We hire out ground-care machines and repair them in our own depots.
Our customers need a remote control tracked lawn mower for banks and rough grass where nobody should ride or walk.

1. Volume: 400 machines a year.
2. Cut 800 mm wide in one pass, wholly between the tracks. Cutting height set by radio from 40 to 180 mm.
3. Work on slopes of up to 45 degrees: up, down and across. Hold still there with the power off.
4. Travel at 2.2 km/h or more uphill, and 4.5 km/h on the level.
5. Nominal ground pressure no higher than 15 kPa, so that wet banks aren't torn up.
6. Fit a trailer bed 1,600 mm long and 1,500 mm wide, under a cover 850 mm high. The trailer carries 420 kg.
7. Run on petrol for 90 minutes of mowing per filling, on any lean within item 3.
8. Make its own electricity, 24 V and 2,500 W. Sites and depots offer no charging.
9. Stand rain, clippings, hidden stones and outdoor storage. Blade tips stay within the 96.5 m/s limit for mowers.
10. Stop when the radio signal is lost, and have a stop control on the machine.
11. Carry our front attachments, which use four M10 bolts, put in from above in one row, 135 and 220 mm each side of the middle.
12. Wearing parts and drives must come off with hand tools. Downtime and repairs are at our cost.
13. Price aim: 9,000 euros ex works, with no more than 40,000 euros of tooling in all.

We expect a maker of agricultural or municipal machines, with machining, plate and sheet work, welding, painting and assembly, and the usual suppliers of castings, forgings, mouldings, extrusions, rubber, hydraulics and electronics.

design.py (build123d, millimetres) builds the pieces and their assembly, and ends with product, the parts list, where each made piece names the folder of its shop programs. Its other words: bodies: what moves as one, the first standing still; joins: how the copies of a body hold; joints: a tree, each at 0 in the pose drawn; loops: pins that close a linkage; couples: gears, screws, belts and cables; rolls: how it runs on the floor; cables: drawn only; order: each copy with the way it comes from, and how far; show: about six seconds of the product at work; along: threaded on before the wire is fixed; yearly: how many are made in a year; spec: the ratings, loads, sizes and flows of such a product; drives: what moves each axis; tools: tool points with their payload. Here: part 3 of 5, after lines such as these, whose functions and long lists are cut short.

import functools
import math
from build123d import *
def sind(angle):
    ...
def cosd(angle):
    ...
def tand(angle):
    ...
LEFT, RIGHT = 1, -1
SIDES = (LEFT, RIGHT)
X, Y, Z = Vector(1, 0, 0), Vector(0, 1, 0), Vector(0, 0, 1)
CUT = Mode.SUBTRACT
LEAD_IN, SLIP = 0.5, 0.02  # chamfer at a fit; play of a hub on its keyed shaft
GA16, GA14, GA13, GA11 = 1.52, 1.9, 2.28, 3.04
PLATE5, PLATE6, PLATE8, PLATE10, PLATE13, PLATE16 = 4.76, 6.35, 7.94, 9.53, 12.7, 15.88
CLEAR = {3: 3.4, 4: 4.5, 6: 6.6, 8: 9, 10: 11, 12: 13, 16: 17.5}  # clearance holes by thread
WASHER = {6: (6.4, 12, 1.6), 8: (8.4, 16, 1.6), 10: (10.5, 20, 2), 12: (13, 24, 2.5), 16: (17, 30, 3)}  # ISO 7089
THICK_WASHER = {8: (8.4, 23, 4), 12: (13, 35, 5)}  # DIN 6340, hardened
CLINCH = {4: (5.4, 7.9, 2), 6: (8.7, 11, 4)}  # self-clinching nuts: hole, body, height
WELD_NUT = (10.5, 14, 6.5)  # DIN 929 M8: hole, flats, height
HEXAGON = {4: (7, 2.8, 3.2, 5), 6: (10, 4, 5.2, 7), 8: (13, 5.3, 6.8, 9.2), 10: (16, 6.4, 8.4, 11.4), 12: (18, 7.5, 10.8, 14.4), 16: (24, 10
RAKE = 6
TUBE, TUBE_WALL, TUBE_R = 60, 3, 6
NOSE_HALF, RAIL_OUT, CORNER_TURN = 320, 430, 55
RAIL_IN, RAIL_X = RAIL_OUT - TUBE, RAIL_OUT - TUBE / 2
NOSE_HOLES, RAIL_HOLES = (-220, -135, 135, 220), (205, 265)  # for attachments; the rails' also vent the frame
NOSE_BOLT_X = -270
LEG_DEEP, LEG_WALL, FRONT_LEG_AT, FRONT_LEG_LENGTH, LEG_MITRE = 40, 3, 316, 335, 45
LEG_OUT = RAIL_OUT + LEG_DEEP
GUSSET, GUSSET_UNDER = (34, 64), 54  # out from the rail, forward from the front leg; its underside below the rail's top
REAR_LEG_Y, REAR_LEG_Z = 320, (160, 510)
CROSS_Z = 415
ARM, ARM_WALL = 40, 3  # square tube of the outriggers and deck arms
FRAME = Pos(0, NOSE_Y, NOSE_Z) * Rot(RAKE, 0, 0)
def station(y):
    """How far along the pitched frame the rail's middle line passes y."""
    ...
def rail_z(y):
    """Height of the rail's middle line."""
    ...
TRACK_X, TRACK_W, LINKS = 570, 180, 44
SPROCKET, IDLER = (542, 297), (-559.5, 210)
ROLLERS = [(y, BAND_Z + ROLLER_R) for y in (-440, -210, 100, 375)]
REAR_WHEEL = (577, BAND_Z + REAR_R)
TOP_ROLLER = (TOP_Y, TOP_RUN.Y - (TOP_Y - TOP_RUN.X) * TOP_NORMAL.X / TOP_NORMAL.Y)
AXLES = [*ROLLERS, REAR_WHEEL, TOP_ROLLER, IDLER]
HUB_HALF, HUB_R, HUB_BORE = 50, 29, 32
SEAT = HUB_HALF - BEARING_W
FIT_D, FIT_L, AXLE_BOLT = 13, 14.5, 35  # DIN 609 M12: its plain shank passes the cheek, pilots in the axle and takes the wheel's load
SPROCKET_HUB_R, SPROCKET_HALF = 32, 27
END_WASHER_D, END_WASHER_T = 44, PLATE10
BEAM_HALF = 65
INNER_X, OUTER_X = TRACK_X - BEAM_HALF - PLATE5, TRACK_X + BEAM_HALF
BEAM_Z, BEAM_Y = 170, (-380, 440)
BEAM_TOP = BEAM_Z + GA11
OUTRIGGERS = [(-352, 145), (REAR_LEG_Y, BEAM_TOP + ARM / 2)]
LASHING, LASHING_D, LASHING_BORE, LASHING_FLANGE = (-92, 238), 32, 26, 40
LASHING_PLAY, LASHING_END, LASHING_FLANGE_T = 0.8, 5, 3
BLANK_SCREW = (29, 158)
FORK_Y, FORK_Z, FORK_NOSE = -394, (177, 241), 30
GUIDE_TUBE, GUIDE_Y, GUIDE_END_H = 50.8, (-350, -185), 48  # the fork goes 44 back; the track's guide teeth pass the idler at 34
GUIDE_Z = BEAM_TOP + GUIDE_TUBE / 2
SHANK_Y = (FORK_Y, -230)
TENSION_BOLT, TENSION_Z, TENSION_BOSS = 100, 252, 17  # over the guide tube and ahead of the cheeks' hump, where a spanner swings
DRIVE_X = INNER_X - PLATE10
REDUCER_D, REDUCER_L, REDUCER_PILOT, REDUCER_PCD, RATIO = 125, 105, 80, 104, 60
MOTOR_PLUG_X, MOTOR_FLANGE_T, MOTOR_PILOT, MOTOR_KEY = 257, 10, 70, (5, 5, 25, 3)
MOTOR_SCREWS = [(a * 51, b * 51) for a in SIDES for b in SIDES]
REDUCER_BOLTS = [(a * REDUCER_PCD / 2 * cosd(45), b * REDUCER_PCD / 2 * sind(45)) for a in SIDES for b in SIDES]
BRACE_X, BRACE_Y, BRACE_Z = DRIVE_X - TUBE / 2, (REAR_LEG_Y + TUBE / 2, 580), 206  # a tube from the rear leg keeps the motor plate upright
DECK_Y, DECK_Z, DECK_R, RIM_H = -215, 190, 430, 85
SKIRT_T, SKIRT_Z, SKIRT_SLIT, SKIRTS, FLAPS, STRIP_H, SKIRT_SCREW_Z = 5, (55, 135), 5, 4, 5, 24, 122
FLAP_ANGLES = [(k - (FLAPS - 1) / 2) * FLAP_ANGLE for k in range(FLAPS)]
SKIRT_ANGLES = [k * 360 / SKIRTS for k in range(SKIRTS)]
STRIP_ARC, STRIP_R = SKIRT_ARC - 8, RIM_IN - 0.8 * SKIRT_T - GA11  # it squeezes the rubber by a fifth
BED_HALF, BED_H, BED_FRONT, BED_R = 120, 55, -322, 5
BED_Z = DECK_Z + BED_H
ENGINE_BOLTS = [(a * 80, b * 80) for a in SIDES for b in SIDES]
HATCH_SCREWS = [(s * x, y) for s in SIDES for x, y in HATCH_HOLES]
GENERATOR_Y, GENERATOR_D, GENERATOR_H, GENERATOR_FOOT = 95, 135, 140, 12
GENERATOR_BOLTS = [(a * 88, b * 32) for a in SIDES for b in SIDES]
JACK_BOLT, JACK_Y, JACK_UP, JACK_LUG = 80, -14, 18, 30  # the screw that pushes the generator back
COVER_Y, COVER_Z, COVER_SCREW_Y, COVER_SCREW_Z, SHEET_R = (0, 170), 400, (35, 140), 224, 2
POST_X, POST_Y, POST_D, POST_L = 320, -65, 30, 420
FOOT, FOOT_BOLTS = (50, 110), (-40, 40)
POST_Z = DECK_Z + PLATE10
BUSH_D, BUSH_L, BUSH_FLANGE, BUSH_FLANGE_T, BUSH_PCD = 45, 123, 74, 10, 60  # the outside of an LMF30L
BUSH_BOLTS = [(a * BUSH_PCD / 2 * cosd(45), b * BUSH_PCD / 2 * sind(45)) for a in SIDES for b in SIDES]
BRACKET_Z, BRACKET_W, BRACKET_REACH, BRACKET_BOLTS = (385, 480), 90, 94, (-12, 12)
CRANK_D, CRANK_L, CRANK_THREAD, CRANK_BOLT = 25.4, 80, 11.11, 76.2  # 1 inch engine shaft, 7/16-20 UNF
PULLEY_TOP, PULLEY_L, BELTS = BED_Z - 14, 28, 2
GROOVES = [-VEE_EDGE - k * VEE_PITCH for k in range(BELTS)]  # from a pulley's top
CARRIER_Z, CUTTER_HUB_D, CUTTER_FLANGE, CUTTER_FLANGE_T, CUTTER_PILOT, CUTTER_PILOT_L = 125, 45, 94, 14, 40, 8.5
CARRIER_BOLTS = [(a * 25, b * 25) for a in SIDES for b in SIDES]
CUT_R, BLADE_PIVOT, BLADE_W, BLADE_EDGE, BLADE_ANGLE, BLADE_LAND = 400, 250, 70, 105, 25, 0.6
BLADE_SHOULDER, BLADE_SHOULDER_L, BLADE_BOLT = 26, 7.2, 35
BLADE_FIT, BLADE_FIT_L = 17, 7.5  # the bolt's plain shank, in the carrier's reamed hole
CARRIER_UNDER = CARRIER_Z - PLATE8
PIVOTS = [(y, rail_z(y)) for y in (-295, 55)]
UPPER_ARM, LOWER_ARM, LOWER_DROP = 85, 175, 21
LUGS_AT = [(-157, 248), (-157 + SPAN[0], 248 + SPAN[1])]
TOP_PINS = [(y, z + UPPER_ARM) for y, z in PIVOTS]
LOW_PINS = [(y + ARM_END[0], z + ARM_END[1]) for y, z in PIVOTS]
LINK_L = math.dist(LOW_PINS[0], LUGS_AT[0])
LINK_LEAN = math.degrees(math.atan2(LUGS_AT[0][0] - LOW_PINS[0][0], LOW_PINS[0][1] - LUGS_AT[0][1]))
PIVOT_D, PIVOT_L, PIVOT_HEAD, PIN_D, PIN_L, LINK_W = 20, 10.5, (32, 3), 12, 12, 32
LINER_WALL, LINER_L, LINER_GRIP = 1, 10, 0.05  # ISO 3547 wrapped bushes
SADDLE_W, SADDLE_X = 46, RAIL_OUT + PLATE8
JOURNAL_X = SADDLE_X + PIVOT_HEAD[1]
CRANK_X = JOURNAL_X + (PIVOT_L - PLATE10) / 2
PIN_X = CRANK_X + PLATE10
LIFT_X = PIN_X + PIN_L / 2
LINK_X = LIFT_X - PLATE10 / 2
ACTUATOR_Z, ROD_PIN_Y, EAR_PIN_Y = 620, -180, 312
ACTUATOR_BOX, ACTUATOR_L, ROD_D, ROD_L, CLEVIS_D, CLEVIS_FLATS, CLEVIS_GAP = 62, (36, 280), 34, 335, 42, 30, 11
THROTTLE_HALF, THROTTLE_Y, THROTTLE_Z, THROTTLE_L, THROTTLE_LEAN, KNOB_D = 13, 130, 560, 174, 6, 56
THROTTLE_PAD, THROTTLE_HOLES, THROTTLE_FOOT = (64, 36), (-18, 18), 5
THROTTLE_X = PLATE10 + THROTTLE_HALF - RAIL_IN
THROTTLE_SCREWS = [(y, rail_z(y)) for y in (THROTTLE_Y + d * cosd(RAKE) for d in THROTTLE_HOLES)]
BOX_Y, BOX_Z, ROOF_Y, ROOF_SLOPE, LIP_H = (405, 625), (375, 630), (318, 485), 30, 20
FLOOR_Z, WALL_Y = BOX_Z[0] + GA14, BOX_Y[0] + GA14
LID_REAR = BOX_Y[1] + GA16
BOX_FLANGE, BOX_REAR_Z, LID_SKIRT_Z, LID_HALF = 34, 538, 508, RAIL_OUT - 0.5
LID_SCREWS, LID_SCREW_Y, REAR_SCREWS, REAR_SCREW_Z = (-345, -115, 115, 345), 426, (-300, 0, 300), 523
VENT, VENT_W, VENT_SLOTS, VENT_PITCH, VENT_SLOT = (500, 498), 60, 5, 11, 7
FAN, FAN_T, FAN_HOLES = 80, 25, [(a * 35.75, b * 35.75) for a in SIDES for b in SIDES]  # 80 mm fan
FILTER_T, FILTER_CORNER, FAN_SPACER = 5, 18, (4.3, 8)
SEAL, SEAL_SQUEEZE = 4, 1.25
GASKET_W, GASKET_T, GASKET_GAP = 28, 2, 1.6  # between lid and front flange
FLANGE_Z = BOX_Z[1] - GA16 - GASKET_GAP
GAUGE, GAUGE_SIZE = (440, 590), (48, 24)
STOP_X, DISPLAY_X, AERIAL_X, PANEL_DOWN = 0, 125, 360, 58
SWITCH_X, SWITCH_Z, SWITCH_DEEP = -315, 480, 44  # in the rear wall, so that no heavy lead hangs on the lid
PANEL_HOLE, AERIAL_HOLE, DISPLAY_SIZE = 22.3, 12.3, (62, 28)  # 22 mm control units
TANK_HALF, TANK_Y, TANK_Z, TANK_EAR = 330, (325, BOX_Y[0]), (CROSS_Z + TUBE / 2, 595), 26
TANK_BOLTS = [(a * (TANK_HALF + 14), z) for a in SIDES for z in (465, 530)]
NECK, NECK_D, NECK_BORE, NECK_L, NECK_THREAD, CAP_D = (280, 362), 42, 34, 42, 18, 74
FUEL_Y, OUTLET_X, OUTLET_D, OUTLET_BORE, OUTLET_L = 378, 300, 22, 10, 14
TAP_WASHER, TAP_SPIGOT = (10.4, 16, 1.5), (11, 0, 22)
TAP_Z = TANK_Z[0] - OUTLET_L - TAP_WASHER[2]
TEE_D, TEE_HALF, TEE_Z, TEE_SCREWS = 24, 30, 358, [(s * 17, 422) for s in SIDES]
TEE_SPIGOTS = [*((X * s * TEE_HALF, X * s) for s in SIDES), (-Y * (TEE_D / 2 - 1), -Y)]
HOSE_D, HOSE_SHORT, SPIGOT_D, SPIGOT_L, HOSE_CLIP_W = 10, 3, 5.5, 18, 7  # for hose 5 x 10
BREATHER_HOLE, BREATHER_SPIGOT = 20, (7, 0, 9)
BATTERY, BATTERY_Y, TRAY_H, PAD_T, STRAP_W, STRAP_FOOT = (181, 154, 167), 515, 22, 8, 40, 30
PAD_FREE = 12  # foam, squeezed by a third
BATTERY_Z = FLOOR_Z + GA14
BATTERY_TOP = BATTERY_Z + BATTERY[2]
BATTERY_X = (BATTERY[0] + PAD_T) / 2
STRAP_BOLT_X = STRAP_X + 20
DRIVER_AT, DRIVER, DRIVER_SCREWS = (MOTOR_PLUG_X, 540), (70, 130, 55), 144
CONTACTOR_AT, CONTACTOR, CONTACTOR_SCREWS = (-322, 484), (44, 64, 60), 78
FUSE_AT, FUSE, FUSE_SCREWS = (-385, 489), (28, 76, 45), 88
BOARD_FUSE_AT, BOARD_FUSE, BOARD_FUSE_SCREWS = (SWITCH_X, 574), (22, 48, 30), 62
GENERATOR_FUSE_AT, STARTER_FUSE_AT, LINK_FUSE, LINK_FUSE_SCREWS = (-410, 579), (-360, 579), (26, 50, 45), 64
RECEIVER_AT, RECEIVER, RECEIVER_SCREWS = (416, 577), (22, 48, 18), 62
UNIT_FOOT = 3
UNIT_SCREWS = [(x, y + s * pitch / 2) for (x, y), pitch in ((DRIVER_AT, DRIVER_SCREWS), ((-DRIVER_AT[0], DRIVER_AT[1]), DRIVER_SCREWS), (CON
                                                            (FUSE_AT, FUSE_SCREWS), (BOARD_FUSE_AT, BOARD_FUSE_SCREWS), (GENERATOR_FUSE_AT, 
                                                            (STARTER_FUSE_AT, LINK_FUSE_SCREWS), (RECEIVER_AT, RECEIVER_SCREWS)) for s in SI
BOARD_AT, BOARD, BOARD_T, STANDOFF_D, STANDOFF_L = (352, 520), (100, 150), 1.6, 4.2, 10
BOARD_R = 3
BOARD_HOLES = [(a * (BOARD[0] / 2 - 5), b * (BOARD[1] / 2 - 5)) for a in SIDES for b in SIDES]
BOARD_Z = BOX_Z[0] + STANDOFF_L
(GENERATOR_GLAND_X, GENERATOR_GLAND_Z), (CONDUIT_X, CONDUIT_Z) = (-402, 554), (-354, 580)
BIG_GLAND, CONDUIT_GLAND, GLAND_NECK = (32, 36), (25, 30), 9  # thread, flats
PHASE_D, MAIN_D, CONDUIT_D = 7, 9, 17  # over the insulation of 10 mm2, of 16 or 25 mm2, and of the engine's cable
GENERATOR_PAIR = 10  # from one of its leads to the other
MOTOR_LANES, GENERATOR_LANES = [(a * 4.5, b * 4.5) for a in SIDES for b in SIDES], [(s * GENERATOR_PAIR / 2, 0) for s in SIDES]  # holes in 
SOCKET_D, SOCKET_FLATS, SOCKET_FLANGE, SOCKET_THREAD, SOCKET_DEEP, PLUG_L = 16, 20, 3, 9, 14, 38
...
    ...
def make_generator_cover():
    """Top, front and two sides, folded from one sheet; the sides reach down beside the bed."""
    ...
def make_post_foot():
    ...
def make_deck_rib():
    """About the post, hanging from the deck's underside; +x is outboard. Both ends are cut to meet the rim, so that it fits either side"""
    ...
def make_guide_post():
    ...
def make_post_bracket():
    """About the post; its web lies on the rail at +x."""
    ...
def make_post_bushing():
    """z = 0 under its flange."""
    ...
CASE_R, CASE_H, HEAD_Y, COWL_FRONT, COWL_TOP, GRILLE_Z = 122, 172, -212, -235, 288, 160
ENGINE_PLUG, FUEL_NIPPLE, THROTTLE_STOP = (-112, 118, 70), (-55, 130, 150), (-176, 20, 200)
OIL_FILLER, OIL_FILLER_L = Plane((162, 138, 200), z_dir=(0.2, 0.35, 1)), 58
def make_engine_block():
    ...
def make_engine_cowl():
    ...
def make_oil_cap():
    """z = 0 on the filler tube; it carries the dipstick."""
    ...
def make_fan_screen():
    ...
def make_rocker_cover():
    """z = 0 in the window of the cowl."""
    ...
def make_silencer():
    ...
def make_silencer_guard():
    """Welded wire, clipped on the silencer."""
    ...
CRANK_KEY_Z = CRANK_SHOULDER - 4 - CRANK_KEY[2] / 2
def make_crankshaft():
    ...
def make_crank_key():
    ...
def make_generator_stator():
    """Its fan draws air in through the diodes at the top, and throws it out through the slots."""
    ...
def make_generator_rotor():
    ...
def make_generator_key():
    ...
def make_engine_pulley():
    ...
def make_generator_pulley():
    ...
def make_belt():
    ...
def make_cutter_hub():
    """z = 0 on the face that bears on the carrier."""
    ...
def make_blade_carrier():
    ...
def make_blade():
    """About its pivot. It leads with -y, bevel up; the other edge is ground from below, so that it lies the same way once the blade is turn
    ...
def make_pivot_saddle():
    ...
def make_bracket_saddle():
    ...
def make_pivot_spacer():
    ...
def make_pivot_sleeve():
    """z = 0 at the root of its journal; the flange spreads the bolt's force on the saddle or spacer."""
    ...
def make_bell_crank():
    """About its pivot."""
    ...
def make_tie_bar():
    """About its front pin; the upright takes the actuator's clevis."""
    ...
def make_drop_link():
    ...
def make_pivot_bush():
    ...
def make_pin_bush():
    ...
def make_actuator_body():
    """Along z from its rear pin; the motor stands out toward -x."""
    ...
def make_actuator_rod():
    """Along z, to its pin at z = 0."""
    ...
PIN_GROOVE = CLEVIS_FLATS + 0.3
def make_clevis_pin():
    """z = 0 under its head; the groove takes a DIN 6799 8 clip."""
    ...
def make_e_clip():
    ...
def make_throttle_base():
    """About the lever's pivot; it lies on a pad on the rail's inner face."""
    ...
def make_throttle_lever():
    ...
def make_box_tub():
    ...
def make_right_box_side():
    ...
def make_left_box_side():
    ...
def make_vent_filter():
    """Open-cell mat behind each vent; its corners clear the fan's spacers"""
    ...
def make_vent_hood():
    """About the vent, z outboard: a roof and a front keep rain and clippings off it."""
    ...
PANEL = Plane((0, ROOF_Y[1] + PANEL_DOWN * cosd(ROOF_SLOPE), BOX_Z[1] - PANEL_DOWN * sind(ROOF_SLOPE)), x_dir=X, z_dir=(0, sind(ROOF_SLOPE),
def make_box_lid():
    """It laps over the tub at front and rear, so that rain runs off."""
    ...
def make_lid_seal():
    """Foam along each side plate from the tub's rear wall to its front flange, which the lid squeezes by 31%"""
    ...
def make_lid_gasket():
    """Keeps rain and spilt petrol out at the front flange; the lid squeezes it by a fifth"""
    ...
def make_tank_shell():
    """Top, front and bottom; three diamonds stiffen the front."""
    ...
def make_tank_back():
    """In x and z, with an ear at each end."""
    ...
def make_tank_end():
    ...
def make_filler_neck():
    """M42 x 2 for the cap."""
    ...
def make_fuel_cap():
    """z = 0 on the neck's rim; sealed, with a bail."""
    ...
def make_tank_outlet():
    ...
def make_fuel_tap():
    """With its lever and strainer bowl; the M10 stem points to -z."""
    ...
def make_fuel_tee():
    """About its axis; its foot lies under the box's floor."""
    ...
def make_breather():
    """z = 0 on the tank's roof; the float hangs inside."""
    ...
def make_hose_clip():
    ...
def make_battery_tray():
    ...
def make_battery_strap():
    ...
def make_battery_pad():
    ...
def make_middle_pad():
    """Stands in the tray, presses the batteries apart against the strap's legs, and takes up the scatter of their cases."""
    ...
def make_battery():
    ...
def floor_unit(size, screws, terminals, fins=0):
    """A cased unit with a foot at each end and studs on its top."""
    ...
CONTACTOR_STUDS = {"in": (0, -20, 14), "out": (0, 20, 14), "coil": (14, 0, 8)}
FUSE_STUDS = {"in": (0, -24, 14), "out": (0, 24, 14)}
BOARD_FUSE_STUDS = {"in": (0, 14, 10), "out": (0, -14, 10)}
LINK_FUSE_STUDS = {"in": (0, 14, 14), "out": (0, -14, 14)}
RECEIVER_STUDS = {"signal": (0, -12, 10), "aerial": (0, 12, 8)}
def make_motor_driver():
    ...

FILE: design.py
def make_contactor():
    return floor_unit(CONTACTOR, CONTACTOR_SCREWS, CONTACTOR_STUDS.values())


def make_main_fuse():
    return floor_unit(FUSE, FUSE_SCREWS, FUSE_STUDS.values())


def make_board_fuse():
    return floor_unit(BOARD_FUSE, BOARD_FUSE_SCREWS, BOARD_FUSE_STUDS.values())


def make_link_fuse():
    return floor_unit(LINK_FUSE, LINK_FUSE_SCREWS, LINK_FUSE_STUDS.values())


def make_receiver():
    return floor_unit(RECEIVER, RECEIVER_SCREWS, RECEIVER_STUDS.values())


def make_control_board():
    return plate(oblong(*BOARD, BOARD_R), BOARD_T, (BOARD_HOLES, 3.2))


def make_fan():
    with BuildPart() as part:
        extrude(outline(oblong(FAN, FAN, 4)), FAN_T, dir=Z)
        holes([(0, 0)], FAN - 4)
        barrel((0, 0, 2), Z, 32, FAN_T - 4)
        with Locations((0, 0, FAN_T - 4)):
            with PolarLocations(26, 4, start_angle=45):
                Box(28, 4, 3)
        with PolarLocations(25, 7):
            with Locations(Pos(0, 0, 10) * Rot(50, 0, 0)):
                Box(22, 17, 1.5)
        holes(FAN_HOLES, CLEAR[4])
    return part.part


def meter(size, sheet):
    """A snap-in panel meter; z = 0 on the panel's face."""
    w, h = size
    with BuildPart() as part:
        extrude(outline(oblong(w + 5, h + 5, 4)), 2, dir=Z)
        extrude(outline(oblong(w - 0.2, h - 0.2, 3)), 20, dir=-Z)
        block((4 - w / 2, w / 2 - 4), (4 - h / 2, h / 2 - 4), (1, 2), 1, CUT)
        for s in SIDES:
            extrude(outline([(s * (w / 2 - 1), -sheet), (s * (w / 2 + 0.5), -sheet), (s * (w / 2 - 1), -sheet - 8)], Plane.XZ), 5, both=True)
    return part.part


def make_display():
    return meter(DISPLAY_SIZE, GA16)


def make_charge_gauge():
    with BuildPart() as part:
        add(meter(GAUGE_SIZE, GA13))
        with Locations((10, 0, 1)):
            with GridLocations(6, 0, 3, 1):
                Box(3, 12, 1.6)
    return part.part


def make_stop_button():
    with BuildPart() as part:
        turn([(0, -34), (11, -34), (11, 0), (15, 0), (15, 6), (10, 8), (10, 14), (20, 15), (20, 24, 5), (0, 26)])
    return part.part


def make_main_switch():
    with BuildPart() as part:
        turn([(0, -SWITCH_DEEP), (11, -SWITCH_DEEP), (11, 0), (24, 0), (24, 8, 3), (0, 8)])
        block((-22, 22), (-5, 5), (8, 24), 4)
    return part.part


def make_aerial():
    with BuildPart() as part:
        turn([(0, -12), (6, -12), (6, 0), (23, 0), (23, 15, 8), (0, 15)])
    return part.part


def gland_height(thread):
    return 12 + thread / 2

def gland(thread, flats, lanes, lead_d):
    """Its thread points to -z; the insert has a hole for each lead."""
    with BuildPart() as part:
        add(hexagon(flats, 0, 5))
        turn([(0, -GLAND_NECK), (thread / 2, -GLAND_NECK), (thread / 2, 7), (flats / 2 - 0.5, 7), (flats / 2 - 0.5, gland_height(thread), 2), (0, gland_height(thread))])
        holes(lanes, lead_d + 0.1)
    return part.part


def make_conduit_sleeve():
    """Corrugated tube from the gland round the tank's corner, in the frame's own coordinates."""
    inside, root, crest = CONDUIT_D / 2 + 0.5, 11, 13
    mouth = Vector(CONDUIT_X, BOX_Y[0] - gland_height(CONDUIT_GLAND[0]), CONDUIT_Z)
    with BuildLine() as path:
        FilletPolyline(mouth, CONDUIT_RUN[0], CONDUIT_RUN[0] + CONDUIT_WAY * CORRUGATED_TO, radius=BEND_R * CONDUIT_D)
    way = path.wire()
    with BuildSketch(Plane(mouth, z_dir=-Y)) as section:
        Circle(root)
        Circle(inside, mode=CUT)
    with BuildPart(mode=Mode.PRIVATE) as rib:
        turn([(root - 1, -2.5), (crest, -1.4), (crest, 1.4), (root - 1, 2.5)])
    with BuildPart() as part:
        sweep(section.sketch, way)
        stations = [k * CORRUGATION / way.length for k in range(1, int(way.length / CORRUGATION))]
        add([facing(way @ u, way % u) * rib.solid() for u in stations])
    return part.part


@functools.cache
def p_clip(d, stack=0):
    """z = 0 on the face under the cable, which runs along y; the tail points to +x. stack: how far a second lead lies above the first."""
    outside, eye = d + 2 * P_CLIP_WALL, d / 2 + P_CLIP_REACH
    middle = Plane((0, 0, (outside + stack) / 2), x_dir=Z, z_dir=Y)
    with BuildPart() as part:
        extrude(outline([(0, -P_CLIP_W / 2), (eye + P_CLIP_W / 2, -P_CLIP_W / 2, 6), (eye + P_CLIP_W / 2, P_CLIP_W / 2, 6), (0, P_CLIP_W / 2)]), P_CLIP_TAIL, dir=Z)
        for size, mode in ((outside, Mode.ADD), (d, CUT)):
            with BuildSketch(middle):
                if stack:
                    SlotCenterToCenter(stack, size)
                else:
                    Circle(size / 2)
            extrude(amount=P_CLIP_W / 2, both=True, mode=mode)
        holes([(eye, 0)], CLEAR[6])
    return part.part


def make_conduit_clip():
    return p_clip(CONDUIT_D)


def make_lead_clip():
    return p_clip(MAIN_D, GENERATOR_PAIR)


def make_fuel_clip():
    return p_clip(HOSE_D)


def make_throttle_clip():
    return p_clip(THROTTLE_CABLE_D)


def make_clip_stud():
    """z = 0 on the face that it is welded to."""
    with BuildPart() as part:
        turn([(0, 0), (3, 0), (3, CLIP_STUD_L - LEAD_IN), (3 - LEAD_IN, CLIP_STUD_L), (0, CLIP_STUD_L)])
    return part.part


def socket_insert(play, mode):
    """The keyed insert by which a plug finds its socket; z = 0 on the socket's flange."""
    barrel((0, 0, 1 - play), Z, 11 + 2 * play, SOCKET_THREAD + 1, mode)
    block((-1 - play, 1 + play), (0, 6.5 + play), (1 - play, SOCKET_THREAD + 1), mode=mode)


def make_lift_socket():
    """z = 0 on its flange's outer face."""
    with BuildPart() as part:
        add(hexagon(SOCKET_FLATS, -SOCKET_FLANGE, 0))
        barrel((0, 0, SOCKET_THREAD), -Z, SOCKET_D, SOCKET_THREAD + SOCKET_FLANGE + SOCKET_DEEP)
        socket_insert(0.1, CUT)
    return part.part


def make_lift_plug():
    with BuildPart() as part:
        turn([(SOCKET_D / 2, 0), (11, 0), (11, 14), (9, 15), (9, 28), (6, PLUG_L), (0, PLUG_L), (0, SOCKET_THREAD + 1), (SOCKET_D / 2, SOCKET_THREAD + 1)])
        with PolarLocations(11.5, 12):  # grip of its coupling ring
            Cylinder(1.2, 28, mode=CUT)
        socket_insert(0, Mode.ADD)
    return part.part


def thin_nut(thread, flats):
    with BuildPart() as part:
        add(hexagon(flats, 0, 5))
        holes([(0, 0)], thread)
    return part.part


# ---------------------------------------------------------------- standard parts


def shank(d, length, top=0):
    turn([(0, top), (d / 2, top), (d / 2, top - length + 0.6), (d / 2 - 0.6, top - length), (0, top - length)])


def socket(flats, top, deep):
    with BuildSketch(Plane.XY.offset(top)) as sketch:
        RegularPolygon(flats / 2, 6, major_radius=False)
    extrude(sketch.sketch, -deep, mode=CUT)


@functools.cache
def bolt(d, length, flats=None, head=None):
    """ISO 4017"""
    with BuildPart() as part:
        add(hexagon(flats or HEXAGON[d][0], 0, head or HEXAGON[d][1]))
        shank(d, length)
    return part.part


@functools.cache
def nut(d, locking=True):
    """ISO 10511, or ISO 4032"""
    flats, _, high, total = HEXAGON[d]
    with BuildPart() as part:
        add(hexagon(flats, 0, high))
        if locking:
            turn([(0, high), (flats * 0.47, high), (flats * 0.4, total), (0, total)])
        holes([(0, 0)], d)
    return part.part


@functools.cache
def washer(d):
    return ring(*WASHER[d])


@functools.cache
def cap_screw(d, length):
    """ISO 4762"""
    head, key = {3: (5.5, 2.5), 4: (7, 3), 6: (10, 5), 8: (13, 6)}[d]
    with BuildPart() as part:
        turn([(0, 0), (head / 2, 0), (head / 2, 0.9 * d), (head / 2 - 0.1 * d, d), (0, d)])
        shank(d, length)
        socket(key, d, 0.55 * d)
    return part.part


@functools.cache
def button_screw(d, length):
    """ISO 7380"""
    head, high, key = {4: (7.6, 2.2, 2.5), 6: (10.5, 3.3, 4), 8: (14, 4.4, 5)}[d]
    with BuildPart() as part:
        turn([(0, 0), (head / 2, 0), (head / 2, 0.15 * high), (head * 0.42, 0.62 * high), (key * 0.6, high), (0, high)])
        shank(d, length)
        socket(key, high, 0.6 * high)
    return part.part


def make_axle_bolt():
    """DIN 609 M12"""
    with BuildPart() as part:
        add(bolt(12, AXLE_BOLT))
        shank(FIT_D, FIT_L)
    return part.part


def make_shoulder_screw():
    """ISO 7379, 12 x 12 with M10; z = 0 at the end of its shoulder."""
    with BuildPart() as part:
        turn([(0, 0), (PIN_D / 2, 0), (PIN_D / 2, PIN_L), (9, PIN_L), (9, PIN_L + 7), (8, PIN_L + 8), (0, PIN_L + 8)])
        shank(10, 16)
        socket(6, PIN_L + 8, 5)
    return part.part


def make_blade_bolt():
    """z = 0 at the end of its shoulder."""
    with BuildPart() as part:
        turn([(0, 0), (BLADE_SHOULDER / 2, 0), (BLADE_SHOULDER / 2, BLADE_SHOULDER_L), (20, BLADE_SHOULDER_L), (20, BLADE_SHOULDER_L + 3), (0, BLADE_SHOULDER_L + 3)])
        add(hexagon(27, BLADE_SHOULDER_L + 3, BLADE_SHOULDER_L + 9))
        shank(BLADE_FIT - 0.03, BLADE_FIT_L)
        shank(16, BLADE_BOLT)
    return part.part


@functools.cache
def clinch_nut(d):
    hole, body, high = CLINCH[d]
    with BuildPart() as part:
        turn([(d / 2, -0.9), (hole / 2, -0.9), (hole / 2, 0), (body / 2, 0), (body / 2, high), (d / 2, high)])
    return part.part


def make_weld_nut():
    hole, flats, high = WELD_NUT
    with BuildPart() as part:
        add(hexagon(flats, 0, high))
        barrel((0, 0, 0), -Z, hole - 0.1, 0.8)
        holes([(0, 0)], 8)
    return part.part


# ---------------------------------------------------------------- places


def facing(at, way):
    """A piece's z along way."""
    return Location(Plane(at, z_dir=way))


def across(s, x, at, way=1):
    """On side s at x: z outboard (way = -1: inboard), y up."""
    return Location(Plane((s * x, *at), x_dir=Y * s * way, z_dir=X * s * way))


def upright(s, x, t, at=(0, 0)):
    """A plate drawn in y and z that lies from x to x + t on side s."""
    return Location(Plane((x if s == LEFT else -x - t, *at), x_dir=Y, z_dir=X))


def lengthwise(x, y, z):
    """z toward the rear, y up."""
    return Location(Plane((x, y, z), x_dir=-X, z_dir=Y))


def turned_round(s):
    return Rot(0, 0, 0 if s == LEFT else 180)


def sprocket_place(s, x):
    return across(s, x, SPROCKET) * Rot(0, 0, SPROCKET_TURN if s == LEFT else 180 - SPROCKET_TURN)


def saddle_place(s, y):
    return FRAME * Location(Plane((s * RAIL_OUT, station(y), 0), x_dir=X * s, z_dir=-Y * s))


def actuator_place(s, y):
    return Location(Plane((s * LIFT_X, y, ACTUATOR_Z), x_dir=X * s, z_dir=-Y))


def on_front_wall(x, z, out=0):
    """z forward, y up."""
    return Location(Plane((x, BOX_Y[0] - out, z), x_dir=X, z_dir=-Y))


def clip_seat(at, out, way):
    """A P-clip on a face that looks toward out; its cable runs along way."""
    return Plane(at, x_dir=Vector(way).cross(out), z_dir=out)


def in_fork(axle):
    return PLATE6 if axle == IDLER else PLATE5


DECK, ENGINE, GENERATOR = Pos(0, DECK_Y, 0), Pos(0, DECK_Y, BED_Z), Pos(0, GENERATOR_Y, BED_Z)
WHEEL_ENDS = [(s, axle, end) for s in SIDES for axle in AXLES for end in SIDES]  # end: 1 outboard, -1 inboard
BRACKET_SCREWS = [(POST_Y + d * cosd(RAKE), rail_z(POST_Y + d * cosd(RAKE))) for d in BRACKET_BOLTS]
SKIRT_TURNS = [a + 180 / SKIRTS for a in SKIRT_ANGLES]
SKIRT_SCREW_ANGLES = [a + b for a in SKIRT_TURNS for b in FLAP_ANGLES]
CLEVIS_PINS = [(ROD_PIN_Y, ACTUATOR_Z), (EAR_PIN_Y, ACTUATOR_Z)]
HUB_END_Z, DECK_UNDER = CARRIER_Z - CUTTER_PILOT_L, DECK_Z - GA13
HATCH_Z, RIB_UNDER = DECK_UNDER - GA14, DECK_UNDER - GA11
LIFT_PINS = TOP_PINS + LOW_PINS + LUGS_AT
SWITCH_AT = Vector(SWITCH_X, BOX_Y[1], SWITCH_Z)
TEE_AT, BREATHER_AT = Vector(0, FUEL_Y, TEE_Z), Vector(0, FUEL_Y, TANK_Z[1])
# Where each hose begins, and its way from there: both taps, the tee's three spigots, the breather, the engine
HOSE_ENDS = [*((Vector(s * (OUTLET_X - TAP_SPIGOT[0]), FUEL_Y, TAP_Z - TAP_SPIGOT[2]), -X * s) for s in SIDES), *((TEE_AT + at, way) for at, way in TEE_SPIGOTS),
             (BREATHER_AT + BREATHER_SPIGOT, X), (ENGINE.position + FUEL_NIPPLE, Y)]
P_CLIPS = {  # the piece that carries its stud, its cable's diameter, and its seat
    "Conduit clip-1": ("Cross tube-1", CONDUIT_D, clip_seat((CONDUIT_RUN[1].X, CROSS_FRONT, CROSS_Z), -Y, -Z)),
    "Conduit clip-2": ("Deck bar-1", CONDUIT_D, clip_seat((-320, LUGS_AT[1][0], DECK_Z + ARM), Z, Y)),
    "Lead clip-1": ("Cross tube-1", MAIN_D, clip_seat((70, CROSS_FRONT, CROSS_Z - 12), -Y, (-cosd(60), 0, sind(60)))),
    "Lead clip-2": ("Deck bar-1", MAIN_D, clip_seat((15, LUGS_AT[1][0] + ARM / 2, DECK_Z + 33), Y, -X)),
    "Fuel clip-1": ("Cross tube-1", HOSE_D, clip_seat((-180, REAR_LEG_Y + 5, CROSS_UNDER), -Z, -X - Y)),
    "Fuel clip-2": ("Generator cover-1", HOSE_D, clip_seat((-100, COVER_Y[0], BED_Z + FUEL_NIPPLE[2]), -Y, X)),
    "Throttle clip-1": ("Post bracket-2", THROTTLE_CABLE_D, clip_seat((48 - POST_X, POST_Y + 43, BRACKET_Z[1]), Z, (sind(30), -cosd(30), 0)))}
CLIP_STUDS = [Location(seat) * Pos(d / 2 + P_CLIP_REACH, 0, 0) for _, d, seat in P_CLIPS.values()]


def clip_places(piece):
    return [Location(seat) for name, (_, _, seat) in P_CLIPS.items() if name.startswith(piece)]


def crank_turn(rise):
    """The bell cranks' angle when the deck stands that much higher."""
    reach = Vector(LUGS_AT[0]) + Vector(0, rise) - Vector(PIVOTS[0])
    opening = math.acos((LOWER_ARM**2 + reach.length**2 - LINK_L**2) / (2 * LOWER_ARM * reach.length))
    return math.degrees(math.atan2(reach.Y, reach.X) + opening) + LOWER_DROP


def rod_stroke(rise):
    angle = crank_turn(rise)
    return math.hypot(EAR_PIN_Y - ROD_PIN_Y + UPPER_ARM * sind(angle), UPPER_ARM * (cosd(angle) - 1)) - (EAR_PIN_Y - ROD_PIN_Y)


if __name__ == "__main__":
    corner, front_leg, leg_cap, rear_leg, leg_top, ear = make_corner_tube(), make_front_leg(), make_leg_cap(), make_rear_leg(), make_leg_top(), make_actuator_ear()
    outrigger, outer_cheek, inner_cheek, beam_top, motor_plate = make_outrigger(), make_outer_cheek(), make_inner_cheek(), make_beam_top(), make_motor_plate()
    guide, guide_end, fork_arm, fork_back, fork_shank, brace = make_guide_tube(), make_guide_end(), make_fork_arm(), make_fork_back(), make_fork_shank(), make_motor_brace()
    collar, sleeve, circlip, crush_sleeve, saddle_sleeve, gusset = make_guide_collar(), make_lashing_sleeve(), make_circlip(), make_crush_sleeve(), make_saddle_sleeve(), make_leg_gusset()
    track_roller, rear_wheel, top_roller, idler, sprocket, track = make_track_roller(), make_rear_wheel(), make_top_roller(), make_idler(), make_sprocket(), make_track()
    axle_pin, spacer, inner, outer, end_washer, key = make_axle(), make_axle_spacer(), make_bearing_inner(), make_bearing_outer(), make_end_washer(), make_sprocket_key()
    housing, output, sun, stator, rotor, brake = make_reducer_housing(), make_reducer_output(), make_reducer_input(), make_motor_stator(), make_motor_rotor(), make_motor_brake()
    skirt, skirt_strip, deck_arm, front_lug, rear_lug, blade, blade_bolt = make_skirt(), make_skirt_strip(), make_deck_arm(), make_front_lug(), make_rear_lug(), make_blade(), make_blade_bolt()
    foot, rib, hatch, post, bracket, bushing = make_post_foot(), make_deck_rib(), make_belt_hatch(), make_guide_post(), make_post_bracket(), make_post_bushing()
    pivot_saddle, bracket_saddle, pivot_spacer, pivot_sleeve, pivot_bush, pin_bush = make_pivot_saddle(), make_bracket_saddle(), make_pivot_spacer(), make_pivot_sleeve(), make_pivot_bush(), make_pin_bush()
    crank, tie_bar, link, shoulder_screw, clevis_pin, e_clip = make_bell_crank(), make_tie_bar(), make_drop_link(), make_shoulder_screw(), make_clevis_pin(), make_e_clip()
    actuator, rod, tank_end, battery, driver, weld_nut = make_actuator_body(), make_actuator_rod(), make_tank_end(), make_battery(), make_motor_driver(), make_weld_nut()
    axle_bolt, outlet, tap, hose_clip, link_fuse = make_axle_bolt(), make_tank_outlet(), make_fuel_tap(), make_hose_clip(), make_link_fuse()
    motor_gland, big_nut, lift_socket, lift_plug, socket_nut = gland(*BIG_GLAND, MOTOR_LANES, PHASE_D), thin_nut(BIG_GLAND[0], 41), make_lift_socket(), make_lift_plug(), thin_nut(SOCKET_D, 22)
    hard8, hard12, tap_washer = ring(*THICK_WASHER[8]), ring(*THICK_WASHER[12]), ring(*TAP_WASHER)
    button_nut, jam_nut, standoff, lid_seal = thin_nut(22, 27), thin_nut(10, 16), ring(3, STANDOFF_D, STANDOFF_L), make_lid_seal()
    belt, clip_stud = make_belt(), make_clip_stud()
    W6, W8, W12, W16 = (WASHER[d][2] for d in (6, 8, 12, 16))
    assembly = Compound(children=[
        FRAME * Pos(0, TUBE / 2, -TUBE / 2) * make_nose_tube(),  # Nose tube-1
        *[FRAME * facing((x, TUBE / 2, 0), -Z) * make_nose_sleeve() for x in NOSE_HOLES],  # Nose sleeve
        *[FRAME * Pos(s * NOSE_HALF, 0, -TUBE / 2) * Rot(0, 90 - 90 * s, 0) * Rot(0, 0, CORNER_TURN) * Pos(0, TUBE / 2, 0) * corner for s in SIDES],  # Corner tube
        FRAME * Pos(RAIL_X, 0, -TUBE / 2) * make_left_rail(),  # Left rail-1
        FRAME * Pos(-RAIL_X, 0, -TUBE / 2) * make_right_rail(),  # Right rail-1
        *[FRAME * Pos(s * (RAIL_OUT + LEG_DEEP / 2), FRONT_LEG_AT, 0) * turned_round(s) * front_leg for s in SIDES],  # Front leg
        *[FRAME * Pos(s * (RAIL_OUT + LEG_DEEP / 2), FRONT_LEG_AT, -LEG_DEEP / 2 * tand(LEG_MITRE)) * Rot(0, s * LEG_MITRE, 0) * leg_cap for s in SIDES],  # Leg cap
        *[FRAME * Pos(s * RAIL_OUT, FRONT_LEG_AT - TUBE / 2, PLATE6 / 2 - GUSSET_UNDER) * Rot(0, 90 - 90 * s, 0) * Pos(0, 0, -PLATE6 / 2) * gusset for s in SIDES],  # Leg gusset
        *[Pos(s * (RAIL_OUT + LEG_DEEP / 2), REAR_LEG_Y, REAR_LEG_Z[0]) * rear_leg for s in SIDES],  # Rear leg
        *[Pos(s * (RAIL_OUT + LEG_DEEP / 2), REAR_LEG_Y, REAR_LEG_Z[1]) * leg_top for s in SIDES],  # Leg top
        *[upright(s, LINK_X, PLATE10, (EAR_PIN_Y, ACTUATOR_Z)) * ear for s in SIDES],  # Actuator ear
        across(LEFT, 0, (REAR_LEG_Y, CROSS_Z)) * make_cross_tube(),  # Cross tube-1
        *[across(s, LEG_OUT, at) * outrigger for s in SIDES for at in OUTRIGGERS],  # Outrigger
        *[upright(s, INNER_X, PLATE5) * inner_cheek for s in SIDES],  # Inner cheek
        *[upright(s, OUTER_X, PLATE5) * outer_cheek for s in SIDES],  # Outer cheek
        *[Pos(s * TRACK_X, sum(BEAM_Y) / 2, BEAM_Z) * beam_top for s in SIDES],  # Beam top
        *[upright(s, DRIVE_X, PLATE10, SPROCKET) * motor_plate for s in SIDES],  # Motor plate
        *[lengthwise(s * BRACE_X, BRACE_Y[0], BRACE_Z) * brace for s in SIDES],  # Motor brace
        *[lengthwise(s * BRACE_X, BRACE_Y[1], BRACE_Z) * Rot(0, 0, 90) * leg_top for s in SIDES],  # Brace cap
        *[lengthwise(s * TRACK_X, GUIDE_Y[0], GUIDE_Z) * guide for s in SIDES],  # Guide tube
        *[lengthwise(s * TRACK_X, GUIDE_Y[1], GUIDE_Z) * guide_end for s in SIDES],  # Guide end
        *[lengthwise(s * TRACK_X, GUIDE_Y[0], BEAM_TOP) * collar for s in SIDES],  # Guide collar
        *[upright(s, x, PLATE6, IDLER) * fork_arm for s in SIDES for x in (TRACK_X + BEAM_HALF, TRACK_X - BEAM_HALF - PLATE6)],  # Fork arm
        *[lengthwise(s * TRACK_X, FORK_Y - PLATE13, GUIDE_Z) * fork_back for s in SIDES],  # Fork back
        *[lengthwise(s * TRACK_X, SHANK_Y[0], GUIDE_Z) * fork_shank for s in SIDES],  # Fork shank
        *[lengthwise(s * TRACK_X, FORK_Y + TENSION_BOLT, TENSION_Z) * bolt(16, TENSION_BOLT) for s in SIDES],  # Tension bolt
        *[lengthwise(s * TRACK_X, GUIDE_Y[0] + PLATE16, TENSION_Z) * nut(16, False) for s in SIDES],  # Tension nut
        *[across(s, OUTER_X + PLATE5, LASHING) * sleeve for s in SIDES],  # Lashing sleeve
        *[across(s, INNER_X - LASHING_PLAY - 0.05, LASHING, -1) * circlip for s in SIDES],  # Circlip
        *[across(s, OUTER_X + PLATE5, BLANK_SCREW) * button_screw(8, 16) for s in SIDES],  # Blanking screw
        *[across(s, OUTER_X, BLANK_SCREW, -1) * nut(8) for s in SIDES],  # Blanking nut
        *[place * crush_sleeve for place in [*(across(s, RAIL_IN, at) for s in SIDES for at in PIVOTS), FRAME * facing((NOSE_BOLT_X, TUBE, -TUBE / 2), -Y)]],  # Crush sleeve
        *[FRAME * facing((NOSE_BOLT_X, y, -TUBE / 2), way) * washer(12) for y, way in ((0, -Y), (TUBE, Y))],  # Nose washer
        FRAME * facing((NOSE_BOLT_X, -W12, -TUBE / 2), -Y) * bolt(12, 90),  # Nose bolt-1
        FRAME * facing((NOSE_BOLT_X, TUBE + W12, -TUBE / 2), Y) * nut(12),  # Nose nut-1
        *[across(s, TRACK_X, at) * track_roller for s in SIDES for at in ROLLERS],  # Track roller
        *[across(s, TRACK_X, REAR_WHEEL) * rear_wheel for s in SIDES],  # Rear wheel
        *[across(s, TRACK_X, TOP_ROLLER) * top_roller for s in SIDES],  # Top roller
        *[across(s, TRACK_X, IDLER) * idler for s in SIDES],  # Idler
        *[across(s, TRACK_X, at) * axle_pin for s in SIDES for at in AXLES],  # Axle
        *[across(s, TRACK_X + end * SEAT, at, end) * inner for s, at, end in WHEEL_ENDS],  # Bearing inner ring
        *[across(s, TRACK_X + end * SEAT, at, end) * outer for s, at, end in WHEEL_ENDS],  # Bearing outer ring
        *[across(s, TRACK_X + end * HUB_HALF, at, end) * spacer for s, at, end in WHEEL_ENDS],  # Axle spacer
        *[across(s, TRACK_X + end * (BEAM_HALF + in_fork(at)), at, end) * washer(12) for s, at, end in WHEEL_ENDS],  # Axle washer
        *[across(s, TRACK_X + end * (BEAM_HALF + in_fork(at) + W12), at, end) * axle_bolt for s, at, end in WHEEL_ENDS],  # Axle bolt
        *[across(s, DRIVE_X, SPROCKET) * housing for s in SIDES],  # Reducer housing
        *[sprocket_place(s, DRIVE_X) * output for s in SIDES],  # Reducer output
        *[across(s, DRIVE_X, SPROCKET) * sun for s in SIDES],  # Reducer input
        *[across(s, DRIVE_X, SPROCKET) * stator for s in SIDES],  # Motor stator
        *[across(s, DRIVE_X, SPROCKET) * rotor for s in SIDES],  # Motor rotor
        *[across(s, DRIVE_X, SPROCKET) * brake for s in SIDES],  # Motor brake
        *[across(s, DRIVE_X - REDUCER_L - MOTOR_FLANGE_T, SPROCKET, -1) * Pos(u, v, 0) * cap_screw(8, 20) for s in SIDES for u, v in MOTOR_SCREWS],  # Motor screw
        *[across(s, INNER_X, SPROCKET) * Pos(u, v, 0) * bolt(10, 25) for s in SIDES for u, v in REDUCER_BOLTS],  # Reducer bolt
        *[sprocket_place(s, TRACK_X) * key for s in SIDES],  # Sprocket key
        *[sprocket_place(s, TRACK_X) * sprocket for s in SIDES],  # Sprocket
        *[across(s, TRACK_X + SPROCKET_HALF, SPROCKET) * end_washer for s in SIDES],  # Sprocket washer
        *[across(s, TRACK_X + SPROCKET_HALF + END_WASHER_T, SPROCKET) * bolt(12, 30) for s in SIDES],  # Sprocket bolt
        *[upright(s, TRACK_X, 0) * track for s in SIDES],  # Track
        Pos(0, DECK_Y, DECK_UNDER) * make_deck_top(),  # Deck top-1
        *[DECK * Pos(x, y, DECK_Z) * clinch_nut(6) for x, y in HATCH_SCREWS],  # Hatch nut
        *[Pos(0, DECK_Y, HATCH_Z + GA14 / 2) * Rot(0, 90 - 90 * s, 0) * Pos(0, 0, -GA14 / 2) * hatch for s in SIDES],  # Belt hatch
        *[DECK * facing((x, y, HATCH_Z), -Z) * bolt(6, 10) for x, y in HATCH_SCREWS],  # Hatch bolt
        DECK * Rot(0, 0, -90) * make_deck_rim(),  # Deck rim-1
        DECK * make_engine_bed(),  # Engine bed-1
        *[GENERATOR * facing((x, y, -PLATE5), -Z) * weld_nut for x, y in GENERATOR_BOLTS],  # Generator nut
        *[across(s, BED_HALF - PLATE5, (y, COVER_SCREW_Z), -1) * clinch_nut(6) for s in SIDES for y in COVER_SCREW_Y],  # Cover nut
        lengthwise(0, JACK_Y, BED_Z + JACK_UP) * make_jack_lug(),  # Jack lug-1
        facing((0, GENERATOR_Y - GENERATOR_D / 2 - JACK_BOLT, BED_Z + JACK_UP), -Y) * bolt(8, JACK_BOLT),  # Jack bolt-1
        facing((0, JACK_Y, BED_Z + JACK_UP), -Y) * nut(8, False),  # Jack nut-1
        lengthwise(0, BED_FRONT + 4, DECK_Z) * make_bed_end(),  # Bed end-1
        *[across(s, BED_HALF, (LUGS_AT[0][0], DECK_Z + ARM / 2)) * deck_arm for s in SIDES],  # Deck arm
        across(LEFT, 0, (LUGS_AT[1][0], DECK_Z + ARM / 2)) * make_deck_bar(),  # Deck bar-1
        *[upright(s, CRANK_X, PLATE10, LUGS_AT[0]) * front_lug for s in SIDES],  # Front lug
        *[upright(s, CRANK_X, PLATE10, LUGS_AT[1]) * rear_lug for s in SIDES],  # Rear lug
        *[DECK * Rot(0, 0, a) * skirt for a in SKIRT_TURNS],  # Skirt
        *[DECK * Rot(0, 0, a) * skirt_strip for a in SKIRT_TURNS],  # Skirt strip
        *[DECK * Rot(0, 0, a) * facing((DECK_R, 0, SKIRT_SCREW_Z), X) * button_screw(6, 20) for a in SKIRT_SCREW_ANGLES],  # Skirt screw
        *[DECK * Rot(0, 0, a) * facing((STRIP_R - 0.02, 0, SKIRT_SCREW_Z), -X) * nut(6) for a in SKIRT_SCREW_ANGLES],  # Skirt nut
        *[Pos(s * POST_X, POST_Y, DECK_Z) * foot for s in SIDES],  # Post foot
        *[Pos(s * POST_X, POST_Y, POST_Z) * post for s in SIDES],  # Guide post
        *[facing((s * POST_X, POST_Y, DECK_Z), -Z) * bolt(16, 30) for s in SIDES],  # Foot screw
        *[Pos(s * POST_X, POST_Y + d, POST_Z) * bolt(8, 30) for s in SIDES for d in FOOT_BOLTS],  # Foot bolt
        *[Pos(s * POST_X, POST_Y, DECK_UNDER) * turned_round(s) * rib for s in SIDES],  # Deck rib

        *[facing((s * POST_X, POST_Y + d, RIB_UNDER), -Z) * hard8 for s in SIDES for d in FOOT_BOLTS],  # Foot washer
        *[facing((s * POST_X, POST_Y + d, RIB_UNDER - THICK_WASHER[8][2]), -Z) * nut(8) for s in SIDES for d in FOOT_BOLTS],  # Foot nut
        *[Pos(s * POST_X, POST_Y, POST_Z + POST_L) * end_washer for s in SIDES],  # Post cap
        *[Pos(s * POST_X, POST_Y, POST_Z + POST_L + END_WASHER_T) * bolt(12, 25) for s in SIDES],  # Post bolt
        ENGINE * make_engine_block(),  # Engine block-1
        ENGINE * make_engine_cowl(),  # Engine cowl-1
        ENGINE * Location(OIL_FILLER.offset(OIL_FILLER_L)) * make_oil_cap(),  # Oil cap-1
        ENGINE * Pos(0, 0, COWL_TOP) * make_fan_screen(),  # Fan screen-1
        ENGINE * Location(Plane((0, COWL_FRONT + 8, GRILLE_Z), x_dir=X, z_dir=-Y)) * make_rocker_cover(),  # Rocker cover-1
        ENGINE * make_silencer(),  # Silencer-1
        ENGINE * make_silencer_guard(),  # Silencer guard-1
        ENGINE * make_crankshaft(),  # Crankshaft-1
        *[ENGINE * facing((x, y, -PLATE5), -Z) * bolt(8, 20) for x, y in ENGINE_BOLTS],  # Engine bolt
        ENGINE * Pos(0, 0, CRANK_KEY_Z) * make_crank_key(),  # Crank key-1
        Pos(0, DECK_Y, PULLEY_TOP) * make_engine_pulley(),  # Engine pulley-1
        Pos(0, DECK_Y, CARRIER_Z) * make_cutter_hub(),  # Cutter hub-1
        Pos(0, DECK_Y, CARRIER_UNDER) * make_blade_carrier(),  # Blade carrier-1
        *[facing((x, DECK_Y + y, CARRIER_UNDER), -Z) * bolt(10, 20) for x, y in CARRIER_BOLTS],  # Carrier bolt
        facing((0, DECK_Y, HUB_END_Z), -Z) * end_washer,  # Cutter washer-1
        facing((0, DECK_Y, HUB_END_Z - END_WASHER_T), -Z) * bolt(CRANK_THREAD, CRANK_BOLT, 15.9, 7),  # Crank bolt-1
        *[Pos(s * BLADE_PIVOT, DECK_Y, CARRIER_UNDER - BLADE_SHOULDER_L) * turned_round(s) * blade for s in SIDES],  # Blade
        *[facing((s * BLADE_PIVOT, DECK_Y, CARRIER_UNDER), -Z) * blade_bolt for s in SIDES],  # Blade bolt
        *[Pos(s * BLADE_PIVOT, DECK_Y, CARRIER_Z) * washer(16) for s in SIDES],  # Blade washer
        *[Pos(s * BLADE_PIVOT, DECK_Y, CARRIER_Z + W16) * nut(16) for s in SIDES],  # Blade nut
        GENERATOR * make_generator_stator(),  # Generator stator-1
        GENERATOR * make_generator_rotor(),  # Generator rotor-1
        Pos(0, GENERATOR_Y, PULLEY_TOP - PULLEY_L / 2) * make_generator_key(),  # Generator key-1
        Pos(0, GENERATOR_Y, PULLEY_TOP) * make_generator_pulley(),  # Generator pulley-1
        facing((0, GENERATOR_Y, PULLEY_TOP - PULLEY_L), -Z) * hard8,  # Pulley washer-1
        facing((0, GENERATOR_Y, PULLEY_TOP - PULLEY_L - THICK_WASHER[8][2]), -Z) * bolt(8, 20),  # Pulley bolt-1
        *[GENERATOR * Pos(x, y, GENERATOR_FOOT) * washer(8) for x, y in GENERATOR_BOLTS],  # Generator washer
        *[GENERATOR * Pos(x, y, GENERATOR_FOOT + W8) * bolt(8, 25) for x, y in GENERATOR_BOLTS],  # Generator bolt
        *[Pos(0, DECK_Y, PULLEY_TOP + z) * belt for z in GROOVES],  # Belt
        DECK * make_generator_cover(),  # Generator cover-1
        *[across(s, BED_HALF + GA16, (y, COVER_SCREW_Z)) * button_screw(6, 12) for s in SIDES for y in COVER_SCREW_Y],  # Cover screw
        *[Pos(s * POST_X, POST_Y, 0) * turned_round(s) * bracket for s in SIDES],  # Post bracket
        *[across(s, RAIL_IN + TUBE_WALL, at) * saddle_sleeve for s in SIDES for at in BRACKET_SCREWS],  # Saddle sleeve
        *[saddle_place(s, POST_Y) * bracket_saddle for s in SIDES],  # Bracket saddle
        *[across(s, SADDLE_X, at) * bolt(8, 85) for s in SIDES for at in BRACKET_SCREWS],  # Bracket bolt
        *[across(s, RAIL_IN - PLATE5, at, -1) * washer(8) for s in SIDES for at in BRACKET_SCREWS],  # Bracket washer
        *[across(s, RAIL_IN - PLATE5 - W8, at, -1) * nut(8) for s in SIDES for at in BRACKET_SCREWS],  # Bracket nut
        *[Pos(s * POST_X, POST_Y, BRACKET_Z[1]) * bushing for s in SIDES],  # Post bushing
        *[Pos(s * POST_X + x, POST_Y + y, BRACKET_Z[1] + BUSH_FLANGE_T - 6) * cap_screw(6, 20) for s in SIDES for x, y in BUSH_BOLTS],  # Bushing screw
        *[facing((s * POST_X + x, POST_Y + y, BRACKET_Z[1] - PLATE5), -Z) * nut(6) for s in SIDES for x, y in BUSH_BOLTS],  # Bushing nut
        *[saddle_place(s, PIVOTS[0][0]) * pivot_saddle for s in SIDES],  # Pivot saddle
        *[across(s, RAIL_OUT, PIVOTS[1]) * pivot_spacer for s in SIDES],  # Pivot spacer
        *[upright(s, CRANK_X, PLATE10, PIVOTS[0]) * crank for s in SIDES],  # Front crank
        *[upright(s, CRANK_X, PLATE10, PIVOTS[1]) * crank for s in SIDES],  # Rear crank
        *[across(s, JOURNAL_X + (PIVOT_L - LINER_L) / 2, at) * pivot_bush for s in SIDES for at in PIVOTS],  # Pivot bush
        *[across(s, JOURNAL_X, at) * pivot_sleeve for s in SIDES for at in PIVOTS],  # Pivot sleeve
        *[across(s, JOURNAL_X + PIVOT_L, at) * hard12 for s in SIDES for at in PIVOTS],  # Crank washer
        *[across(s, JOURNAL_X + PIVOT_L + THICK_WASHER[12][2], at) * bolt(12, 110) for s in SIDES for at in PIVOTS],  # Pivot bolt
        *[across(s, RAIL_IN, at, -1) * washer(12) for s in SIDES for at in PIVOTS],  # Pivot washer
        *[across(s, RAIL_IN - W12, at, -1) * nut(12) for s in SIDES for at in PIVOTS],  # Pivot nut
        *[upright(s, LINK_X, PLATE10, TOP_PINS[0]) * tie_bar for s in SIDES],  # Tie bar
        *[upright(s, LINK_X, PLATE10, at) * Rot(0, 0, LINK_LEAN) * link for s in SIDES for at in LOW_PINS],  # Drop link
        *[across(s, LIFT_X - LINER_L / 2, at) * pin_bush for s in SIDES for at in LIFT_PINS],  # Pin bush
        *[across(s, PIN_X, at) * shoulder_screw for s in SIDES for at in LIFT_PINS],  # Shoulder screw
        *[across(s, CRANK_X, at, -1) * jam_nut for s in SIDES for at in LIFT_PINS],  # Jam nut
        *[actuator_place(s, EAR_PIN_Y) * actuator for s in SIDES],  # Actuator body
        *[actuator_place(s, ROD_PIN_Y) * rod for s in SIDES],  # Actuator rod
        *[across(s, LIFT_X + CLEVIS_FLATS / 2, at) * clevis_pin for s in SIDES for at in CLEVIS_PINS],  # Clevis pin
        *[upright(s, LIFT_X + CLEVIS_FLATS / 2 - PIN_GROOVE - 1.05, 1, at) * Rot(0, 0, -90) * e_clip for s in SIDES for at in CLEVIS_PINS],  # Pin clip
        upright(RIGHT, RAIL_IN - PLATE10, PLATE10, (THROTTLE_Y, rail_z(THROTTLE_Y))) * Rot(0, 0, RAKE) * make_throttle_pad(),  # Throttle pad-1
        Pos(THROTTLE_X, THROTTLE_Y, THROTTLE_Z) * make_throttle_base(),  # Throttle base-1
        Pos(THROTTLE_X, THROTTLE_Y, THROTTLE_Z) * Rot(THROTTLE_LEAN, 0, 0) * make_throttle_lever(),  # Throttle lever-1
        *[across(RIGHT, RAIL_IN - PLATE10 - THROTTLE_FOOT, at, -1) * button_screw(6, 12) for at in THROTTLE_SCREWS],  # Throttle screw
        make_box_tub(),  # Box tub-1
        upright(LEFT, RAIL_OUT, GA13) * make_left_box_side(),  # Left box side-1
        upright(RIGHT, RAIL_OUT, GA13) * make_right_box_side(),  # Right box side-1
        *[across(s, RAIL_OUT + GA13, VENT) * make_vent_hood() for s in SIDES],  # Vent hood
        Pos(0, BATTERY_Y, FLOOR_Z) * make_battery_tray(),  # Battery tray-1
        *[facing((x, LID_SCREW_Y, FLANGE_Z - GA14), -Z) * clinch_nut(6) for x in LID_SCREWS],  # Lid nut
        *[facing((x, BOX_Y[1] - GA14, REAR_SCREW_Z), -Y) * clinch_nut(6) for x in REAR_SCREWS],  # Rear nut
        *[facing((x, WALL_Y, z), Y) * clinch_nut(6) for x, z in TANK_BOLTS],  # Tank nut
        *[facing((x, y, BOX_Z[0]), -Z) * clinch_nut(4) for x, y in UNIT_SCREWS],  # Unit nut
        *[Pos(x, y, FLOOR_Z) * clinch_nut(4) for x, y in TEE_SCREWS],  # Tee nut
        *[Pos(BOARD_AT[0] + x, BOARD_AT[1] + y, BOX_Z[0]) * standoff for x, y in BOARD_HOLES],  # Standoff
        *[upright(s, RAIL_OUT - SEAL, SEAL) * lid_seal for s in SIDES],  # Lid seal
        Pos(0, BOX_Y[0] + BOX_FLANGE - GASKET_W / 2, FLANGE_Z) * make_lid_gasket(),  # Lid gasket-1
        make_box_lid(),  # Box lid-1
        *[Pos(x, LID_SCREW_Y, BOX_Z[1]) * washer(6) for x in LID_SCREWS],  # Lid washer
        *[Pos(x, LID_SCREW_Y, BOX_Z[1] + W6) * button_screw(6, 12) for x in LID_SCREWS],  # Lid screw
        *[facing((x, LID_REAR, REAR_SCREW_Z), Y) * washer(6) for x in REAR_SCREWS],  # Rear washer
        *[facing((x, LID_REAR + W6, REAR_SCREW_Z), Y) * button_screw(6, 10) for x in REAR_SCREWS],  # Rear screw
        make_tank_shell(),  # Tank shell-1
        Location(Plane.XZ.offset(-TANK_Y[1])) * make_tank_back(),  # Tank back-1
        *[upright(s, TANK_HALF - 2 - GA16, GA16) * tank_end for s in SIDES],  # Tank end
        Pos(*NECK, TANK_Z[1]) * make_filler_neck(),  # Filler neck-1
        Pos(*NECK, TANK_Z[1] + NECK_L) * make_fuel_cap(),  # Fuel cap-1
        *[facing((s * OUTLET_X, FUEL_Y, TANK_Z[0]), -Z) * outlet for s in SIDES],  # Tank outlet
        *[Pos(s * OUTLET_X, FUEL_Y, TAP_Z) * tap_washer for s in SIDES],  # Tap washer
        *[Location(Plane((s * OUTLET_X, FUEL_Y, TAP_Z), x_dir=-X * s, z_dir=-Z)) * tap for s in SIDES],  # Fuel tap
        Pos(TEE_AT) * make_fuel_tee(),  # Fuel tee-1
        *[facing((x, y, BOX_Z[0] - UNIT_FOOT), -Z) * cap_screw(4, 8) for x, y in TEE_SCREWS],  # Tee screw
        Pos(BREATHER_AT) * make_breather(),  # Breather-1
        *[Location(Plane(at + way * 2 * HOSE_SHORT, x_dir=Z.cross(way), z_dir=way)) * hose_clip for at, way in HOSE_ENDS],  # Hose clip
        *[facing((x, TANK_Y[1] - GA16, z), -Y) * cap_screw(6, 10) for x, z in TANK_BOLTS],  # Tank screw
        *[Pos(s * BATTERY_X, BATTERY_Y, BATTERY_Z) * battery for s in SIDES],  # Battery
        Pos(0, BATTERY_Y, BATTERY_TOP + PAD_T - PAD_FREE) * make_battery_pad(),  # Battery pad-1
        across(LEFT, PAD_FREE / 2, (BATTERY_Y, BATTERY_Z), -1) * make_middle_pad(),  # Middle pad-1
        Pos(0, BATTERY_Y, FLOOR_Z) * make_battery_strap(),  # Battery strap-1
        *[Pos(s * STRAP_BOLT_X, BATTERY_Y, FLOOR_Z + GA14) * cap_screw(6, 12) for s in SIDES],  # Strap screw
        *[facing((s * STRAP_BOLT_X, BATTERY_Y, BOX_Z[0]), -Z) * nut(6) for s in SIDES],  # Strap nut
        *[Pos(s * DRIVER_AT[0], DRIVER_AT[1], FLOOR_Z) * driver for s in SIDES],  # Motor driver
        Pos(*CONTACTOR_AT, FLOOR_Z) * make_contactor(),  # Contactor-1
        Pos(*FUSE_AT, FLOOR_Z) * make_main_fuse(),  # Main fuse-1
        Pos(*BOARD_FUSE_AT, FLOOR_Z) * make_board_fuse(),  # Board fuse-1
        Pos(*GENERATOR_FUSE_AT, FLOOR_Z) * link_fuse,  # Generator fuse-1
        Pos(*STARTER_FUSE_AT, FLOOR_Z) * link_fuse,  # Starter fuse-1
        Pos(*RECEIVER_AT, FLOOR_Z) * make_receiver(),  # Receiver-1
        *[Pos(x, y, FLOOR_Z + UNIT_FOOT) * cap_screw(4, 8) for x, y in UNIT_SCREWS],  # Unit screw
        Pos(*BOARD_AT, BOARD_Z) * make_control_board(),  # Control board-1
        *[Pos(BOARD_AT[0] + x, BOARD_AT[1] + y, BOARD_Z + BOARD_T) * cap_screw(3, 6) for x, y in BOARD_HOLES],  # Board screw
        *[across(s, RAIL_OUT, VENT, -1) * make_vent_filter() for s in SIDES],  # Vent filter
        *[across(LEFT, RAIL_OUT, VENT, -1) * Pos(u, v, 0) * ring(*FAN_SPACER, FILTER_T) for u, v in FAN_HOLES],  # Fan spacer
        across(LEFT, RAIL_OUT - FILTER_T, VENT, -1) * make_fan(),  # Fan-1
        *[across(LEFT, RAIL_OUT + GA13, VENT) * Pos(u, v, 0) * button_screw(4, 40) for u, v in FAN_HOLES],  # Fan screw
        *[across(LEFT, RAIL_OUT - FILTER_T - FAN_T, VENT, -1) * Pos(u, v, 0) * nut(4) for u, v in FAN_HOLES],  # Fan nut
        across(LEFT, RAIL_OUT + GA13, GAUGE) * make_charge_gauge(),  # Charge gauge-1
        Location(PANEL) * Pos(DISPLAY_X, 0, 0) * make_display(),  # Display-1
